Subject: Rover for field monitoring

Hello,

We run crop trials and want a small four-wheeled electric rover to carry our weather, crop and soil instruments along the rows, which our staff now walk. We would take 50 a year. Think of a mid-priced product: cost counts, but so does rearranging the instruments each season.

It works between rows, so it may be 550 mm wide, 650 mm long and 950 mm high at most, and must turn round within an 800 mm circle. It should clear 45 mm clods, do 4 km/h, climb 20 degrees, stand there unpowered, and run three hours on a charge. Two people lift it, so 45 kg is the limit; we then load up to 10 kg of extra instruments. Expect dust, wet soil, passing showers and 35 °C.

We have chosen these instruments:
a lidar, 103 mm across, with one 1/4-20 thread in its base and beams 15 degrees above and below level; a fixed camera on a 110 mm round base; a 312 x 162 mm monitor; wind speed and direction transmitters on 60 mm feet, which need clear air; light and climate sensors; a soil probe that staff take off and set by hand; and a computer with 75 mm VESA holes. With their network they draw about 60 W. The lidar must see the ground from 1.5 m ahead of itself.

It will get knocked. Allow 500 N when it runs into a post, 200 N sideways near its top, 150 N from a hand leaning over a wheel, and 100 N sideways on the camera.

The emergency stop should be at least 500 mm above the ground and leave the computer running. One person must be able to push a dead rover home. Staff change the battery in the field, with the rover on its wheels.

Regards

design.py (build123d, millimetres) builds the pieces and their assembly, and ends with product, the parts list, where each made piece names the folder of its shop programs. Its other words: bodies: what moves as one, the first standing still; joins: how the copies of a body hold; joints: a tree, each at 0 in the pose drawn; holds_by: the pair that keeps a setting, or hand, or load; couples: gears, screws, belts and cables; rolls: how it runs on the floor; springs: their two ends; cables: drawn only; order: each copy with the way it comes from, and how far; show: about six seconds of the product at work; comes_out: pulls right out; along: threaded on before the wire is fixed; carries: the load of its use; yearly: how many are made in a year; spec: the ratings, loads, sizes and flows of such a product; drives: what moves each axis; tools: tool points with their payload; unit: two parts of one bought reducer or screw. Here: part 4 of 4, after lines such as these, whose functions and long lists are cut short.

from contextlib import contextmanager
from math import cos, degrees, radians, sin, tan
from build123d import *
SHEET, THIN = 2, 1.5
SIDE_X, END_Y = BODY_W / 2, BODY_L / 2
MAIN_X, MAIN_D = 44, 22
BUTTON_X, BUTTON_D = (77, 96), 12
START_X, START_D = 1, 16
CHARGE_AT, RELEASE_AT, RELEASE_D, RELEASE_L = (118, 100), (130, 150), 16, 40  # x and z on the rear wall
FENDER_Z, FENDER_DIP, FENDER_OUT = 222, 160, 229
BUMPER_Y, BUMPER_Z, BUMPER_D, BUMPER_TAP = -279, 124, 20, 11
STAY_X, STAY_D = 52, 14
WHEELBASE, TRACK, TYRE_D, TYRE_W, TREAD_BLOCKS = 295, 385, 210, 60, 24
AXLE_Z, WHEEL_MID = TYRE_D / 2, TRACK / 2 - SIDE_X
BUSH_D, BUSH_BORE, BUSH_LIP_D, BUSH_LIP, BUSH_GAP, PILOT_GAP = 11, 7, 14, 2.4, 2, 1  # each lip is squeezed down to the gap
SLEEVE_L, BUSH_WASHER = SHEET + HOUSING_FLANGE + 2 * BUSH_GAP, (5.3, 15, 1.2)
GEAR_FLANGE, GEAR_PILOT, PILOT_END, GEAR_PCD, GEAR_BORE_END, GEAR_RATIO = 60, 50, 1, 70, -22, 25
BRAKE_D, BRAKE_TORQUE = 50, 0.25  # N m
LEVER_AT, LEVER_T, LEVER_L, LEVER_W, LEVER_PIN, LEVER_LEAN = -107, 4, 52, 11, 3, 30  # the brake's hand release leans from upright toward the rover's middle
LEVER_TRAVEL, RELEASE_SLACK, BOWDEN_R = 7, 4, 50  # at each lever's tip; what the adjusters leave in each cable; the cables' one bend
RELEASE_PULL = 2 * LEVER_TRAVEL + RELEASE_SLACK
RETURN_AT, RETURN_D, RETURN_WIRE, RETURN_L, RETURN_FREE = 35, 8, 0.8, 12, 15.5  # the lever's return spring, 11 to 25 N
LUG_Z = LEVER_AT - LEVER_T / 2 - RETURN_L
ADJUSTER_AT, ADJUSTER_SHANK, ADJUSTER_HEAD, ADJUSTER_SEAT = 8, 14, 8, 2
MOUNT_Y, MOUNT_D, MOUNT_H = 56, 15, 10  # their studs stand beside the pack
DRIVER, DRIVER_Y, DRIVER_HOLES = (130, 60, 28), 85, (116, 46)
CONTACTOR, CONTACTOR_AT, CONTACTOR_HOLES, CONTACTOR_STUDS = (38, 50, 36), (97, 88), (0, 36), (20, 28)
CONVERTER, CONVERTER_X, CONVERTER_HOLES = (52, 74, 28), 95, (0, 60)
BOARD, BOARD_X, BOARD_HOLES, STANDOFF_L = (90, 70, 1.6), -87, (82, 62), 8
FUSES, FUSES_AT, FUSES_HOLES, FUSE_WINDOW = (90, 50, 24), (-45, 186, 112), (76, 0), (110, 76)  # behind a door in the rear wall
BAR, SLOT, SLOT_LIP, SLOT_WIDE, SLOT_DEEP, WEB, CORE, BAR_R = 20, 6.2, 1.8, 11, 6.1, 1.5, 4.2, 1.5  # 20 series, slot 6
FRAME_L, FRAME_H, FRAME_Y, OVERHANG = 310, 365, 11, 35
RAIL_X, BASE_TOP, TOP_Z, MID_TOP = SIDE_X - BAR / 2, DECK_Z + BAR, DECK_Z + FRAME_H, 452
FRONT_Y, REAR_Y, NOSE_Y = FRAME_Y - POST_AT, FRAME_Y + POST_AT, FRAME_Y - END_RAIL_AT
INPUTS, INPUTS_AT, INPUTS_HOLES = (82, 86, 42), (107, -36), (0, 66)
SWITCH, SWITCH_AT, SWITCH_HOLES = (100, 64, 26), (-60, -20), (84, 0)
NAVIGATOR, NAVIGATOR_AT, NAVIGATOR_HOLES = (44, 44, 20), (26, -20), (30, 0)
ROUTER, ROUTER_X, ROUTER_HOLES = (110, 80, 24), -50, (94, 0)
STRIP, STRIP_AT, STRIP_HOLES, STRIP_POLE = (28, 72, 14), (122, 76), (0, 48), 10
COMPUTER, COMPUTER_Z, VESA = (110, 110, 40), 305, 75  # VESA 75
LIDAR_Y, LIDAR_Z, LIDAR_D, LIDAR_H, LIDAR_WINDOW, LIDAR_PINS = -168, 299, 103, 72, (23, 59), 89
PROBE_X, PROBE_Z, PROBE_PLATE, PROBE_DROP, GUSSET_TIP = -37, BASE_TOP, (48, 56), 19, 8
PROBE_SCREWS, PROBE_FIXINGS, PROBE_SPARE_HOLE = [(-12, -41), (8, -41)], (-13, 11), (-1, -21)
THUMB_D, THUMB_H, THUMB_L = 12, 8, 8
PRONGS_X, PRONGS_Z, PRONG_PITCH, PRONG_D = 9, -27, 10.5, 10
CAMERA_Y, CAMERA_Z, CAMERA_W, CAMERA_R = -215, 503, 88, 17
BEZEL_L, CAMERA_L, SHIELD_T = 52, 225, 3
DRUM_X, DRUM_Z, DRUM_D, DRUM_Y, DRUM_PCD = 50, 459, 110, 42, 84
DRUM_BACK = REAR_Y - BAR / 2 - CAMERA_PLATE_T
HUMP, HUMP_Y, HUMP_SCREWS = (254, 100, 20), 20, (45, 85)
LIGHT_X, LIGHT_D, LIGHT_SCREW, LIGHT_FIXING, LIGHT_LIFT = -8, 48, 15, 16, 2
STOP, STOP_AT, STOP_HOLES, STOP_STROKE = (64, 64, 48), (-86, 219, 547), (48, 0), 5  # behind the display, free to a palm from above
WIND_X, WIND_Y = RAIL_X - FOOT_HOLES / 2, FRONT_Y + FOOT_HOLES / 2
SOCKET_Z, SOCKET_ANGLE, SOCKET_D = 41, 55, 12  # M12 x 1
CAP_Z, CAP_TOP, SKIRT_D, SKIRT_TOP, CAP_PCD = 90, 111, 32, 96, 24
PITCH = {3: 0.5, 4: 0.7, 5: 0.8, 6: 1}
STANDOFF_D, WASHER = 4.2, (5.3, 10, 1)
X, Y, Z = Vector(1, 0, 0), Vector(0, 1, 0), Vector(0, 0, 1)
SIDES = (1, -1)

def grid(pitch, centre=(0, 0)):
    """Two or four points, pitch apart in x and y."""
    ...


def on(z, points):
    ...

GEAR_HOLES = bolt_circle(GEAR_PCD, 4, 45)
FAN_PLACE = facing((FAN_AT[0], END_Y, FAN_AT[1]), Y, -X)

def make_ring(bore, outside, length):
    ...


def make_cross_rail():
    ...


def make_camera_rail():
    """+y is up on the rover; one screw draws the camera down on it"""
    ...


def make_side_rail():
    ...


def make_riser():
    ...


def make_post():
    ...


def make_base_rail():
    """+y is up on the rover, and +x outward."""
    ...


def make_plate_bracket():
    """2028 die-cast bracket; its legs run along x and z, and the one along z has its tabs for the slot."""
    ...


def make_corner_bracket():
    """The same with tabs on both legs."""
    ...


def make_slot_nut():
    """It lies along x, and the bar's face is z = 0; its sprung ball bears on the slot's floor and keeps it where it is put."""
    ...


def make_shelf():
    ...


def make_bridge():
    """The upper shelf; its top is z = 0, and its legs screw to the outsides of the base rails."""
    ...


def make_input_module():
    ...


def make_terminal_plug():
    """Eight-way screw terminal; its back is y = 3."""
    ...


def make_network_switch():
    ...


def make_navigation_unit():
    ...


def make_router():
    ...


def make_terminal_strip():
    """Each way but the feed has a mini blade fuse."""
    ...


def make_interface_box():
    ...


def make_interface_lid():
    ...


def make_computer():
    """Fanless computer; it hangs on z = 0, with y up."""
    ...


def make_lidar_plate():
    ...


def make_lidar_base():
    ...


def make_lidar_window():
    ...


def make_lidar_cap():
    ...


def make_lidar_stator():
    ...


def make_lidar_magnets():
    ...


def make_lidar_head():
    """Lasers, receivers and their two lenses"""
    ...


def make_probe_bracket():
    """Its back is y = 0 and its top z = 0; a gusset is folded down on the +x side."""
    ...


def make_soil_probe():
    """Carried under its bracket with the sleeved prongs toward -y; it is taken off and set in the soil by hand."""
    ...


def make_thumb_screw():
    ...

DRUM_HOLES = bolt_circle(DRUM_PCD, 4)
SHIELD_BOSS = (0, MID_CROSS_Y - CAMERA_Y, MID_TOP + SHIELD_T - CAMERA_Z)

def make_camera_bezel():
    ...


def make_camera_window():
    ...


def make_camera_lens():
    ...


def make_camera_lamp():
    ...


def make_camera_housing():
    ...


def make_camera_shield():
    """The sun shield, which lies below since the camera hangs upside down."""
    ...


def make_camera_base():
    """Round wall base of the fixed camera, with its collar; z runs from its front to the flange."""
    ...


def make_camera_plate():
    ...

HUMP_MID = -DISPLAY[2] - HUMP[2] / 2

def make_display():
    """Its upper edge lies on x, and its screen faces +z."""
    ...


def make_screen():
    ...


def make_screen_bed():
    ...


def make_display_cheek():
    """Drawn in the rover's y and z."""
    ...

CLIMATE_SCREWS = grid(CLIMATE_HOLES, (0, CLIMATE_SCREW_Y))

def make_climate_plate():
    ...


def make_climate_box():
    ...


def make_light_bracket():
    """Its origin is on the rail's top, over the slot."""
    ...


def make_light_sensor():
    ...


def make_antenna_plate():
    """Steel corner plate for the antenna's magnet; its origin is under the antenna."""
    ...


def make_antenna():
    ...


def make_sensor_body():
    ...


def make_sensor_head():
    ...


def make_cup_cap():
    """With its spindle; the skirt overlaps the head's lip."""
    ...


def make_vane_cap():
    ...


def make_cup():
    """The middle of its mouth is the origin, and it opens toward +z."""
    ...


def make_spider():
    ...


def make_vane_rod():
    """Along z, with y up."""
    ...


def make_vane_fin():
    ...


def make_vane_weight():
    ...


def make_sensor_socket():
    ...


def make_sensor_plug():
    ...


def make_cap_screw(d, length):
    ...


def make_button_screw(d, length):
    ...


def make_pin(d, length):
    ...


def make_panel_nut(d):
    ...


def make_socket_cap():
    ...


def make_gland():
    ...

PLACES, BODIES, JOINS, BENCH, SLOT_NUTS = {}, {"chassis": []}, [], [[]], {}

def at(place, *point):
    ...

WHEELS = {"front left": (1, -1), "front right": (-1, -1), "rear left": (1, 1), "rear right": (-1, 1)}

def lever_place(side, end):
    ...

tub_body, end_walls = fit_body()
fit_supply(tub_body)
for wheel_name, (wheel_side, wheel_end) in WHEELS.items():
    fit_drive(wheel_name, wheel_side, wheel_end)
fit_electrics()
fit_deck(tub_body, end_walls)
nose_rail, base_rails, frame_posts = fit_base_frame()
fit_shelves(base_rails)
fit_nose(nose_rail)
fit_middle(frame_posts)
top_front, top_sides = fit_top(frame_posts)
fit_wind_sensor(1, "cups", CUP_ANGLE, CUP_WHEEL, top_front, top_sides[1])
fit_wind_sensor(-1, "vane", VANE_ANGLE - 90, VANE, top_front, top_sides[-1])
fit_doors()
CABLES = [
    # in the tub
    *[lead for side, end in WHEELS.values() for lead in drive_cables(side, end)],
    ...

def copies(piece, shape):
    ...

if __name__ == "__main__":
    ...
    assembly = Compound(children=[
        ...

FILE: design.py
        *copies("Socket cap", make_socket_cap()),  # Socket cap
        *copies("Gland", make_gland()),  # Gland
        *copies("Gland nut", make_panel_nut(16)),  # Gland nut
        *copies("Cross rail", make_cross_rail()),  # Cross rail
        *copies("Base rail", make_base_rail()),  # Base rail
        *copies("Cap screw M5x25", make_cap_screw(5, 25)),  # Cap screw M5x25
        *copies("Post", make_post()),  # Post
        *copies("Corner bracket", make_corner_bracket()),  # Corner bracket
        *copies("Plate bracket", make_plate_bracket()),  # Plate bracket
        *copies("Slot nut", make_slot_nut()),  # Slot nut
        *copies("Washer M5", make_ring(*WASHER)),  # Washer M5
        *copies("Cap screw M5x10", make_cap_screw(5, 10)),  # Cap screw M5x10
        *copies("Shelf", make_shelf()),  # Shelf
        *copies("Input module", make_input_module()),  # Input module
        *copies("Network switch", make_network_switch()),  # Network switch
        *copies("Navigation unit", make_navigation_unit()),  # Navigation unit
        *copies("Terminal plug", make_terminal_plug()),  # Terminal plug
        *copies("Interface box", make_interface_box()),  # Interface box
        *copies("Interface lid", make_interface_lid()),  # Interface lid
        *copies("Bridge", make_bridge()),  # Bridge
        *copies("Router", make_router()),  # Router
        *copies("Terminal strip", make_terminal_strip()),  # Terminal strip
        *copies("Computer", make_computer()),  # Computer

        *copies("Probe bracket", make_probe_bracket()),  # Probe bracket
        *copies("Soil probe", make_soil_probe()),  # Soil probe
        *copies("Thumb screw", make_thumb_screw()),  # Thumb screw
        *copies("Riser", make_riser()),  # Riser
        *copies("Lidar plate", make_lidar_plate()),  # Lidar plate
        *copies("Dowel", make_pin(4, 10)),  # Dowel
        *copies("Lidar stator", make_lidar_stator()),  # Lidar stator
        *copies("Lidar magnets", make_lidar_magnets()),  # Lidar magnets
        *copies("Lidar head", make_lidar_head()),  # Lidar head
        *copies("Lidar base", make_lidar_base()),  # Lidar base
        *copies("Lidar window", make_lidar_window()),  # Lidar window
        *copies("Lidar cap", make_lidar_cap()),  # Lidar cap
        *copies("Lidar screw", make_cap_screw(6.35, 12.7)),  # Lidar screw
        *copies("Cap screw M5x8", make_cap_screw(5, 8)),  # Cap screw M5x8
        *copies("Side rail", make_side_rail()),  # Side rail
        *copies("Camera rail", make_camera_rail()),  # Camera rail
        *copies("Camera housing", make_camera_housing()),  # Camera housing
        *copies("Camera bezel", make_camera_bezel()),  # Camera bezel
        *copies("Camera window", make_camera_window()),  # Camera window
        *copies("Camera lens", make_camera_lens()),  # Camera lens
        *copies("Camera shield", make_camera_shield()),  # Camera shield
        *copies("Camera lamp", make_camera_lamp()),  # Camera lamp
        *copies("Camera base", make_camera_base()),  # Camera base
        *copies("Camera plate", make_camera_plate()),  # Camera plate
        *copies("Button screw M5x10", make_button_screw(5, 10)),  # Button screw M5x10
        *copies("Display cheek", make_display_cheek()),  # Display cheek
        *copies("Climate plate", make_climate_plate()),  # Climate plate
        *copies("Climate box", make_climate_box()),  # Climate box
        *copies("Antenna plate", make_antenna_plate()),  # Antenna plate
        *copies("Display", make_display()),  # Display
        *copies("Screen bed", make_screen_bed()),  # Screen bed
        *copies("Screen", make_screen()),  # Screen
        *copies("Button screw M4x10", make_button_screw(4, 10)),  # Button screw M4x10
        *copies("Antenna", make_antenna()),  # Antenna
        *copies("Light bracket", make_light_bracket()),  # Light bracket
        *copies("Light sensor", make_light_sensor()),  # Light sensor
        *copies("Button screw M3x8", make_button_screw(3, 8)),  # Button screw M3x8
        *copies("Spider", make_spider()),  # Spider
        *copies("Cup", make_cup()),  # Cup
        *copies("Sensor body", make_sensor_body()),  # Sensor body
        *copies("Sensor socket", make_sensor_socket()),  # Sensor socket
        *copies("Sensor head", make_sensor_head()),  # Sensor head
        *copies("Sensor plug", make_sensor_plug()),  # Sensor plug
        *copies("Cup cap", make_cup_cap()),  # Cup cap
        *copies("Vane cap", make_vane_cap()),  # Vane cap
        *copies("Vane rod", make_vane_rod()),  # Vane rod
        *copies("Vane fin", make_vane_fin()),  # Vane fin
        *copies("Vane weight", make_vane_weight()),  # Vane weight
    ])


# ---------------------------------------------------------------- product
BLACK, YELLOW, RED, WHITE = "#17171a paint", "#f7dc55 paint", "#c9203f paint", "#f2f0f0 plastic"
ANODISED, DARK, GREY = "#1a1a1d anodised aluminium", "#1e1e22 plastic", "#3a3b42 paint"
STEEL, SHEET_STEEL, SHEET_ALU, BAR_ALU, EXTRUDED = "mild steel S235", "steel DC01", "aluminium 5052-H32", "aluminium 6061-T6", "aluminium 6063-T6"


def thread(d, start, way, length, male=False, pitch=None):
    return {"male": male, "d": d, "pitch": pitch or PITCH[d], "from": list(Vector(start)), "to": list(Vector(start) + way * length)}


def made(material, finish, **more):
    return {"material": material, "finish": finish, **more}


def bought(name, finish, material, grams, threads=None, **more):
    return {"bought": name, "finish": finish, "material": material, "grams": grams, **({"threads": threads} if threads else {}), **more}


def box_threads(points):
    return [thread(4, point, Z, 8) for point in on(0, points)]


def panel_thread(d):
    return [thread(d, (0, 0, 0), -Z, 14, True, 1)]


MADE = {
    "Tub": made(SHEET_STEEL, BLACK), "Front wall": made(SHEET_STEEL, BLACK), "Rear wall": made(SHEET_STEEL, BLACK), "Battery pan": made(SHEET_STEEL, BLACK), "Hatch": made(SHEET_STEEL, BLACK),
    "Deck": made(SHEET_STEEL, YELLOW), "Fender": made("steel S355MC", YELLOW), "Switch panel": made(SHEET_ALU, GREY), "Start panel": made(SHEET_ALU, GREY),
    "Side gasket": made("foam", "black foam"), "End gasket": made("foam", "black foam"),  # closed-cell EPDM, self-adhesive
    "Hatch gasket": made("foam", "black foam"), "Door gasket": made("foam", "black foam"),
    "Fuse door": made(SHEET_STEEL, BLACK), "Fuse plate": made(SHEET_STEEL, BLACK), "Socket bracket": made(SHEET_STEEL, BLACK),
    "Battery pad": made("ABS", "black plastic"), "Strap pad": made("felt", "grey felt"), "Grille mat": made("foam", "black foam"),
    "Bumper bar": made(EXTRUDED, "aluminium"), "Bumper beam": made(STEEL, BLACK), "Bumper stay": made(BAR_ALU, ANODISED),
    "Axle": made("steel C45", "blackened steel"), "Hub": made("steel C45", "zinc steel"), "Axle washer": made("steel C45", "zinc steel"), "Bearing housing": made(BAR_ALU, ANODISED),
    "Inner spacer": made("stainless steel 303", "stainless steel"), "Outer spacer": made("stainless steel 303", "stainless steel"), "Rim half": made(SHEET_STEEL, RED), "Inner rim half": made(SHEET_STEEL, RED),
    "Battery strap": made(SHEET_STEEL, BLACK), "Tray": made(SHEET_ALU, "aluminium"), "Control board": made("FR4", "green plastic"),
    "Base rail": made(EXTRUDED, ANODISED), "Cross rail": made(EXTRUDED, ANODISED), "Side rail": made(EXTRUDED, ANODISED), "Camera rail": made(EXTRUDED, ANODISED),
    "Post": made(EXTRUDED, ANODISED), "Riser": made(EXTRUDED, "aluminium"),
    "Shelf": made(SHEET_ALU, ANODISED), "Bridge": made(SHEET_ALU, ANODISED), "Probe bracket": made(STEEL, GREY), "Lidar plate": made("stainless steel 304", "stainless steel"),
    "Camera plate": made(SHEET_ALU, "aluminium"), "Display cheek": made(SHEET_ALU, ANODISED), "Climate plate": made(SHEET_ALU, "aluminium"),
    "Antenna plate": made(SHEET_STEEL, GREY), "Light bracket": made(SHEET_ALU, "white paint"), "Stop bracket": made(SHEET_ALU, ANODISED),
}

GEARMOTOR = f"brushless gear motor 24 V 150 W 3000 rpm, with planetary stages 25:1, Hall sensors, {BRAKE_TORQUE} N m spring brake with sprung hand release and its switch, and 1000-line encoder"
LIDAR, CAMERA = "16-channel lidar 12 V 8 W, with its own spin motor, 300 to 1200 rpm", "outdoor network camera 12 V 10 W"
MONITOR, LIDAR_BOX = "13 inch outdoor monitor 12 V 8 W", "lidar interface box 12 V with fuse"
CHARGING = "charging socket 16 mm, 2 pole, 30 V 7 A, with rain cap"
PACK_SOCKET = "floating blind-mate socket for the pack, with two 100 A contacts and one for charging"
STOP_STATION = "emergency stop station IP67, latching, twist to release, two opening contacts 24 V 5 A, M12 socket"
BRAKE_RELEASE = f"twist-lock pull knob for two Bowden cables, {RELEASE_PULL} mm travel, with signal switch 24 V 1 A"
FAN_UNIT = "axial fan 60 x 25 with brushless motor, IP68, 24 V 4.8 W, 8000 rpm, 18 l/s, 250 Pa"
WIND_SET = "wind speed and wind direction transmitters, calibrated, 12 V 0.3 W, RS-485, M12 sockets"
STANDARDS = {"Cap": "ISO4762", "Button": "ISO7380", "Pan": "ISO7045"}
BOUGHT = {
    **{piece: {"bought": f"{STANDARDS[piece.split()[0]]} {piece.split()[-1]}", "finish": "stainless steel"} for piece in PLACES if " screw M" in piece},
    "Washer M5": {"bought": "ISO7089 M5", "finish": "stainless steel"}, "Lock nut M4": {"bought": "ISO10511 M4", "finish": "stainless steel"},
    "Thin nut M5": {"bought": "ISO4035 M5", "finish": "stainless steel"},
    "Clinch nut M4": {"bought": "CLINCH M4"}, "Clinch nut M5": {"bought": "CLINCH M5"}, "Standoff": {"bought": f"STANDOFF M3x{STANDOFF_L}"},
    "Wheel bearing inner": {"bought": "BEARING 6003"}, "Wheel bearing outer": {"bought": "BEARING 6003"},  # sealed on both sides
    "Dowel": {"bought": "ISO2338 4x10"},
    "Lip seal": bought("radial shaft seal 22 x 32 x 5", "black rubber", "rubber NBR", 5),
    "Key": bought("parallel key DIN 6885 A 5 x 5 x 16", "steel", "steel C45", 3),
    "Circlip": bought("internal circlip DIN 472 35 x 1.5", "blackened steel", "spring steel", 3.5, flexible=True),
    "Bearing shim": bought("shim ring DIN 988 25 x 35 x 0.5", "steel", STEEL, 1.8),
    "Motor bush": bought("flanged rubber bush 7 x 11 x 5, 50 Shore A", "black rubber", "rubber NBR", 0.7),
    "Bush sleeve": bought(f"steel spacer {BUSH_BORE} x 5.3 x {SLEEVE_L}", "zinc steel", STEEL, 1.8),
    "Bush washer": bought("large washer ISO 7093 M5", "stainless steel", "stainless steel 304", 1.5),
    "Cable adjuster": bought("Bowden cable adjuster M5", "nickel", "brass C360", 4, [thread(5, (0, 0, 0), -Z, ADJUSTER_SHANK, True)]),
    "Thumb screw": bought(f"knurled thumb screw M4 x {THUMB_L}", "blackened steel", "stainless steel 303", 6, [thread(4, (0, 0, 0), -Z, THUMB_L, True)]),
    "Fan frame": bought(FAN_UNIT, DARK, "PBT-GF30 V0", 80), "Fan rotor": bought(FAN_UNIT, DARK, "PBT-GF30 V0", 30),
    "Fan louvre": bought("louvred rain cover, 60 mm", DARK, "ASA", 18),
    "Cable duct": bought("self-adhesive cable duct 32 x 12.5", "grey plastic", "PVC", 10),
    "Deck spacer": bought("steel spacer 8 x 5.3 x 2", "zinc steel", STEEL, 0.5),
    "Door spacer": bought("steel spacer 7 x 4.3 x 2", "zinc steel", STEEL, 0.4),
    "Drain valve": bought("duckbill drain for a 10 mm hole in 2 mm sheet", "black rubber", "rubber EPDM", 1),
    "Grommet": bought("grommet for a 28 mm hole in 2 mm sheet", "black rubber", "rubber EPDM", 3),
    "Lidar screw": bought("socket screw 1/4-20 UNC x 1/2", "stainless steel", "stainless steel 304", 5, [thread(6.35, (0, 0, 0), -Z, 12.7, True, 1.27)]),
    "Slot nut": bought("roll-in slot nut M5 with spring ball, slot 6", "zinc steel", STEEL, 3, [thread(5, (0, 0, -0.8), -Z, 4.5)]),
    "Corner bracket": bought("die-cast corner bracket 2028 with tabs for slot 6", "aluminium", "aluminium A380", 15),
    "Plate bracket": bought("die-cast corner bracket 2028, the tabs of one leg snapped off", "aluminium", "aluminium A380", 15),
    "Rubber mount": bought("rubber mount 15 x 10, M4 stud and thread", "black rubber", STEEL, 6, [thread(4, (0, 0, 0), -Z, 6, True), thread(4, (0, 0, MOUNT_H), -Z, 5)]),  # rubber between two steel ends
    **{f"Panel nut M{d}": bought(f"panel nut M{d} x 1", "nickel", "brass C360", d / 8, [thread(d, (0, 0, 0), Z, 3, pitch=1)]) for d in (BUTTON_D, START_D, MAIN_D)},
    "Gland": bought("cable gland M16 x 1.5, 5 to 9 mm", DARK, "PA6", 7, [thread(16, (0, 0, 0), -Z, 8, True, 1.5)]),
    "Gland nut": bought("gland locknut M16 x 1.5", DARK, "PA6", 1, [thread(16, (0, 0, 0), Z, 3, pitch=1.5)]),
    "Tyre": bought(f"pneumatic tyre 8 x 2.50-4, {TYRE_D} x {TYRE_W} inflated, with tube, rim band and bent valve", "#38363a rubber", "rubber NR", 520),
    "Bumper sleeve": bought("foam rubber grip tube for 20 mm, 29 outside", "#41444f rubber", "foam", 25),
    "Bumper cap": bought("push-on end cap 20 mm", "#41444f rubber", "PVC", 7),
    "Gear case": bought(GEARMOTOR, "aluminium", BAR_ALU, 430, [thread(5, point, -Z, 12) for point in on(-SHEET, GEAR_HOLES)]),
    "Planet carrier": bought(GEARMOTOR, "steel", "alloy steel 42CrMo4", 370),
    "Motor stator": bought(GEARMOTOR, BLACK, BAR_ALU, 130), "Motor winding": bought(GEARMOTOR, "copper", "copper", 250), "Motor rotor": bought(GEARMOTOR, "steel", "steel C45", 170),
    "Brake coil": bought(GEARMOTOR, "zinc steel", STEEL, 170), "Brake disc": bought(GEARMOTOR, "steel", STEEL, 20),
    "Release lever": bought(GEARMOTOR, "zinc steel", STEEL, 20, [thread(5, (LEVER_L, 0, LEVER_T / 2), -Z, LEVER_T)]), "Return spring": bought(GEARMOTOR, "steel", "spring steel", 0.5, free_length=RETURN_FREE),
    "Encoder": bought(GEARMOTOR, DARK, "PC", 20), "Encoder disc": bought(GEARMOTOR, "stainless steel", "stainless steel 304", 3),
    "Release body": bought(BRAKE_RELEASE, "nickel", "brass C360", 35, panel_thread(RELEASE_D)), "Release knob": bought(BRAKE_RELEASE, DARK, "PA6", 12),
    "Battery": bought("slide-in lithium battery pack 24 V 20 Ah, 100 A, 28 cells 21700, with protection board, thermistor and two fuse holders", "#2456a8 plastic", "ABS V0", 2700),
    "Battery socket": bought(PACK_SOCKET, DARK, "PBT-GF30 V0", 35), "Power pin": bought(PACK_SOCKET, "brass", "brass C360", 12), "Charge pin": bought(PACK_SOCKET, "brass", "brass C360", 3),
    "Pack fuse": bought("maxi blade fuse 32 V 60 A", "#2c6fb5 plastic", "PA6", 6), "Charge fuse": bought("blade fuse 32 V 7.5 A", "#8a5a2c plastic", "PA6", 1.5),
    "Motor driver": bought("dual brushless driver 24 V 2 x 20 A, CAN, with braking current limit, enable, encoder and switch inputs and brake outputs", "#b4232a anodised aluminium", BAR_ALU, 260, box_threads(grid(DRIVER_HOLES))),
    "Contactor": bought("two-pole DC contactor 24 V coil, 2 x 50 A, with mirror contact and precharge terminals", DARK, "PBT-GF30 V0", 160, box_threads(grid(CONTACTOR_HOLES))),
    "Fuse block": bought("fuse block 32 V with two 40 A and one 10 A blade fuses on one input bus bar, a separate 7.5 A way and a return bar", DARK, "PBT-GF30 V0", 140, box_threads(grid(FUSES_HOLES))),
    "Converter": bought("DC converter 24 V to 12 V 10 A", "aluminium", BAR_ALU, 190, box_threads(grid(CONVERTER_HOLES))),
    "Lamp": bought("LED lamp module 24 V 1 W, self-adhesive", "#e8e6cf plastic", "PC", 8),
    "Main switch": bought("latching push switch 22 mm, 24 V 10 A", "chrome", "stainless steel 304", 35, panel_thread(MAIN_D)),
    "Start button": bought("push button 16 mm, 24 V 2 A", "chrome", "stainless steel 304", 16, panel_thread(START_D)),
    "Small button": bought("latching push switch 12 mm, 24 V 2 A", "chrome", "stainless steel 304", 8, panel_thread(BUTTON_D)),
    "Stop box": bought(STOP_STATION, "#e8c51c plastic", "PC", 130, box_threads(grid(STOP_HOLES))), "Stop button": bought(STOP_STATION, "red plastic", "PA6", 15),
    "Charge socket": bought(CHARGING, "nickel", "zinc", 14, panel_thread(START_D)), "Socket cap": bought(CHARGING, "black rubber", "rubber EPDM", 2),
    "Input module": bought("sensor input module 12 V 2 W, RS-485 to Ethernet, 12 V sensor supply", BLACK, SHEET_STEEL, 240, box_threads(grid(INPUTS_HOLES))),
    "Terminal plug": bought("pluggable screw terminal, 8 way", "#35a97c plastic", "PA6 V0", 14),
    "Network switch": bought("five-port Ethernet switch 12 V 3 W", BLACK, SHEET_STEEL, 170, box_threads(grid(SWITCH_HOLES))),
    "Navigation unit": bought("inertial navigation unit 5 V 1 W", "#b9bac4 plastic", "ABS", 45, box_threads(grid(NAVIGATOR_HOLES))),
    "Router": bought("cellular router with satellite and remote-control receivers 12 V 4 W", BLACK, SHEET_STEEL, 200, box_threads(grid(ROUTER_HOLES))),
    "Terminal strip": bought("fused distribution strip 15 A, 2 x 8 terminals, with one 3 A and six 2 A mini blade fuses", "#e09a2c plastic", "PA6 V0", 45, box_threads(grid(STRIP_HOLES))),
    "Interface box": bought(LIDAR_BOX, DARK, "ABS", 110), "Interface lid": bought(LIDAR_BOX, "#5d6275 plastic", "ABS", 30),
    "Computer": bought("fanless computer 12 V 25 W with CAN and Ethernet", "#303034 anodised aluminium", BAR_ALU, 560, box_threads(grid((VESA, VESA)))),
    "Lidar stator": bought(LIDAR, "copper", "copper", 55), "Lidar magnets": bought(LIDAR, "steel", STEEL, 35), "Lidar head": bought(LIDAR, DARK, BAR_ALU, 300),
    "Lidar base": bought(LIDAR, "#c9cad0 anodised aluminium", BAR_ALU, 290, [thread(6.35, (0, 0, 0), Z, 8, pitch=1.27)]),
    "Lidar window": bought(LIDAR, "#0f3238 plastic", "PC", 40), "Lidar cap": bought(LIDAR, "#d5d7e2 anodised aluminium", BAR_ALU, 110),
    "Soil probe": bought("soil moisture probe 12 V 0.5 W, RS-485, with prong sleeves and 2 m of lead", WHITE, "ABS", 70, [thread(4, point, -Z, 8) for point in on(-SHEET, PROBE_SCREWS)]),
    "Camera housing": bought(CAMERA, WHITE, "ASA", 850, [thread(5, SHIELD_BOSS, Z, 10)]), "Camera bezel": bought(CAMERA, "#2b2c33 plastic", "ASA", 110), "Camera window": bought(CAMERA, "#15161a plastic", "PC", 10),
    "Camera lens": bought(CAMERA, "#4a4042 plastic", "glass", 15), "Camera lamp": bought(CAMERA, "chrome", "PC", 1), "Camera shield": bought(CAMERA, WHITE, "ASA", 110),
    "Camera base": bought(CAMERA, WHITE, "aluminium A380", 600, [thread(5, point, -Z, 10) for point in on(DRUM_BACK - DRUM_Y, DRUM_HOLES)]),
    "Display": bought(MONITOR, "#26272e paint", BAR_ALU, 720, [thread(4, (s * HUMP[0] / 2, y, HUMP_MID), -s * X, 8) for s in SIDES for y in HUMP_SCREWS]),
    "Screen": bought(MONITOR, "#0c0d12 plastic", "glass", 130), "Screen bed": bought(MONITOR, "black foam", "foam", 1),
    "Climate box": bought("temperature, humidity and CO2 transmitter 12 V 1 W, RS-485", "#eceaf2 plastic", "ASA", 160, box_threads(CLIMATE_SCREWS)),
    "Light sensor": bought("light sensor 12 V 0.2 W, RS-485", "#e4e6e0 anodised aluminium", BAR_ALU, 60, [thread(3, (s * LIGHT_SCREW, 0, 0), Z, 7) for s in SIDES]),
    "Antenna": bought("cellular whip antenna with a satellite patch in its magnet base", DARK, "stainless steel 304", 35),
    **{piece: bought(WIND_SET, ANODISED, BAR_ALU, grams) for piece, grams in {
        "Sensor body": 115, "Sensor head": 65, "Cup cap": 60, "Spider": 12, "Cup": 18, "Vane cap": 70, "Vane rod": 15, "Vane fin": 20}.items()},
    "Vane weight": bought(WIND_SET, BLACK, "brass C360", 26),
    "Sensor socket": bought(WIND_SET, "nickel", "brass C360", 10, [thread(SOCKET_D, (0, 0, 3), Z, 8, True, 1)]),
    "Sensor plug": bought("M12 cable plug, 4 pole", "nickel", "brass C360", 22, [thread(SOCKET_D, (0, 0, 4), Z, 7.5, pitch=1)]),
}

WHEEL_RATED, WHEEL_PEAK, WHEEL_SPEED = 9, 20, 3000 * 6 / GEAR_RATIO  # N m, N m, degrees a second
LEVER_SWING = degrees(LEVER_TRAVEL / LEVER_L)
LEVER_RATIO = LEVER_SWING / RELEASE_PULL  # the two levers of an axle share the knob's travel; the slack is spread over it
THUMB_TURNS = 360 * (THUMB_L + 1) / PITCH[4]  # degrees until a thumb screw is out
PROBE_RELEASE = {f"probe screw {k}": at(Pos(PROBE_X, NOSE_Y - BAR / 2, PROBE_Z), x, y, 0) for k, (x, y) in enumerate(PROBE_SCREWS, 1)}


def hinge(name, point, axis):
    return {"name": name, "type": "hinge", "on": "chassis", "moves": name, "at": list(point), "axis": list(axis)}


def slide(name, point, axis, stroke, *unit):
    """A knob that its own unit latches."""
    return {**hinge(name, point, axis), "type": "slide", "range": [0, stroke], "holds_by": list(unit)}


product = {
    "name": "Field monitoring rover",
    "yearly": 50,
    "pieces": {**{piece: {"folder": piece.lower().replace(" ", "_"), **how} for piece, how in MADE.items()}, **BOUGHT},
    "bodies": BODIES,
    "joins": JOINS,
    "joints": [
        *[hinge(f"{name} {part}", (side * TRACK / 2, end * WHEELBASE / 2, AXLE_Z), X) for name, (side, end) in WHEELS.items() for part in ("wheel", "rotor")],
        hinge("lidar rotor", (0, LIDAR_Y, LIDAR_Z), Z),
        {**hinge("cups", (WIND_X, WIND_Y, TOP_Z + CAP_TOP), Z), "holds_by": "load"},
        {**hinge("vane", (-WIND_X, WIND_Y, TOP_Z + CAP_TOP), Z), "holds_by": "load"},
        slide("stop button", STOP_AT, -Z, STOP_STROKE, "Stop box-1", "Stop button-1"),
        slide("brake release", (RELEASE_AT[0], END_Y, RELEASE_AT[1]), Y, RELEASE_PULL, "Release body-1", "Release knob-1"),
        *[{**hinge(f"{name} lever", lever_place(*wheel).position, lever_place(*wheel).y_axis.direction), "range": [0, LEVER_SWING]} for name, wheel in WHEELS.items()],
        hinge("fan", FAN_PLACE.position, Y),
        *[{**hinge(name, point, Z), "type": "screw", "pitch": PITCH[4], "range": [0, THUMB_TURNS], "comes_out": True} for name, point in PROBE_RELEASE.items()],
    ],
    "couples": [
        *[{"follows": f"{name} rotor", "drive": f"{name} wheel", "ratio": GEAR_RATIO, "between": [f"Motor rotor-{k}", f"Planet carrier-{k}"], "unit": True} for k, name in enumerate(WHEELS, 1)],
        *[{"follows": f"{name} lever", "drive": "brake release", "ratio": LEVER_RATIO, "cable": True} for name in WHEELS],
    ],
    "drives": [
        *[{"joint": f"{name} wheel", "by": [f"Motor stator-{k}", f"Motor rotor-{k}"], "rated": WHEEL_RATED, "peak": WHEEL_PEAK, "speed": WHEEL_SPEED, "brake": True} for k, name in enumerate(WHEELS, 1)],
        {"joint": "lidar rotor", "by": ["Lidar stator-1", "Lidar magnets-1"], "rated": 0.02, "peak": 0.05, "speed": 7200},
        {"joint": "fan", "by": ["Fan frame-1", "Fan rotor-1"], "rated": 0.003, "peak": 0.006, "speed": 48000},
    ],
    "springs": [{"copy": f"Return spring-{k}", "from": ["chassis", list(at(lever_place(*wheel), RETURN_AT, 0, LUG_Z - LEVER_AT))],
                 "to": [f"{name} lever", list(at(lever_place(*wheel), RETURN_AT, 0, -LEVER_T / 2))]} for k, (name, wheel) in enumerate(WHEELS.items(), 1)],
    "rolls": {"along": [0, -1, 0], "wheels": [[f"{name} wheel", f"Tyre-{k}"] for k, name in enumerate(WHEELS, 1)]},
    "tools": [{"on": "Shelf-1", "at": [0, FRAME_Y, BASE_TOP + 55], "payload_kg": 10}],  # amid the boxes, on top of the 11 kg of the upper works
    "carries": [{"on": ["Base rail-1", "Base rail-2"], "newtons": 100}],
    "cables": CABLES,
    "order": BENCH[0],
    "show": [
        {"move": {"roll": 500, "lidar rotor": 1440, "cups": -540, "vane": 35}, "seconds": 2.5},
        {"move": {"lidar rotor": 2520, "cups": -1080, "vane": -150}, "seconds": 1.5, "steady": True},
        {"move": {"roll": 0, "lidar rotor": 3960, "cups": -1620, "vane": 0}, "seconds": 2},
    ],
    "spec": {"grams": 35000, "volts": 24, "watts": 160, "run_hours": 3, "size": [546, 458, 823], "loads": [
        {"on": "Fender-1", "newtons": 150, "way": [0, 0, -1], "at": [FENDER_OUT - 10, -WHEELBASE / 2, FENDER_Z]},
        {"on": "Bumper bar-1", "newtons": 500, "way": [0, 1, 0], "at": [STAY_X, BUMPER_Y - BUMPER_D / 2, BUMPER_Z]},
        {"on": "Camera housing-1", "newtons": 100, "way": [1, 0, 0], "at": [-CAMERA_W / 2, CAMERA_Y + BEZEL_L + 10, CAMERA_Z + 15]},
        {"on": "Soil probe-1", "newtons": 50, "way": [0, 0, -1], "at": [PROBE_X + PRONGS_X, -255, PROBE_Z + PRONGS_Z + 7]},
        {"on": "Stop box-1", "newtons": 100, "way": [0, 0, -1], "at": [*STOP_AT[:2], STOP_AT[2] + STOP[2]]},
        {"on": "Cup-1", "newtons": 30, "way": [0, 0, -1]},
        {"on": "Post-1", "newtons": 200, "way": [-1, 0, 0], "at": [SIDE_X, REAR_Y, TOP_Z - 30]}]},
}
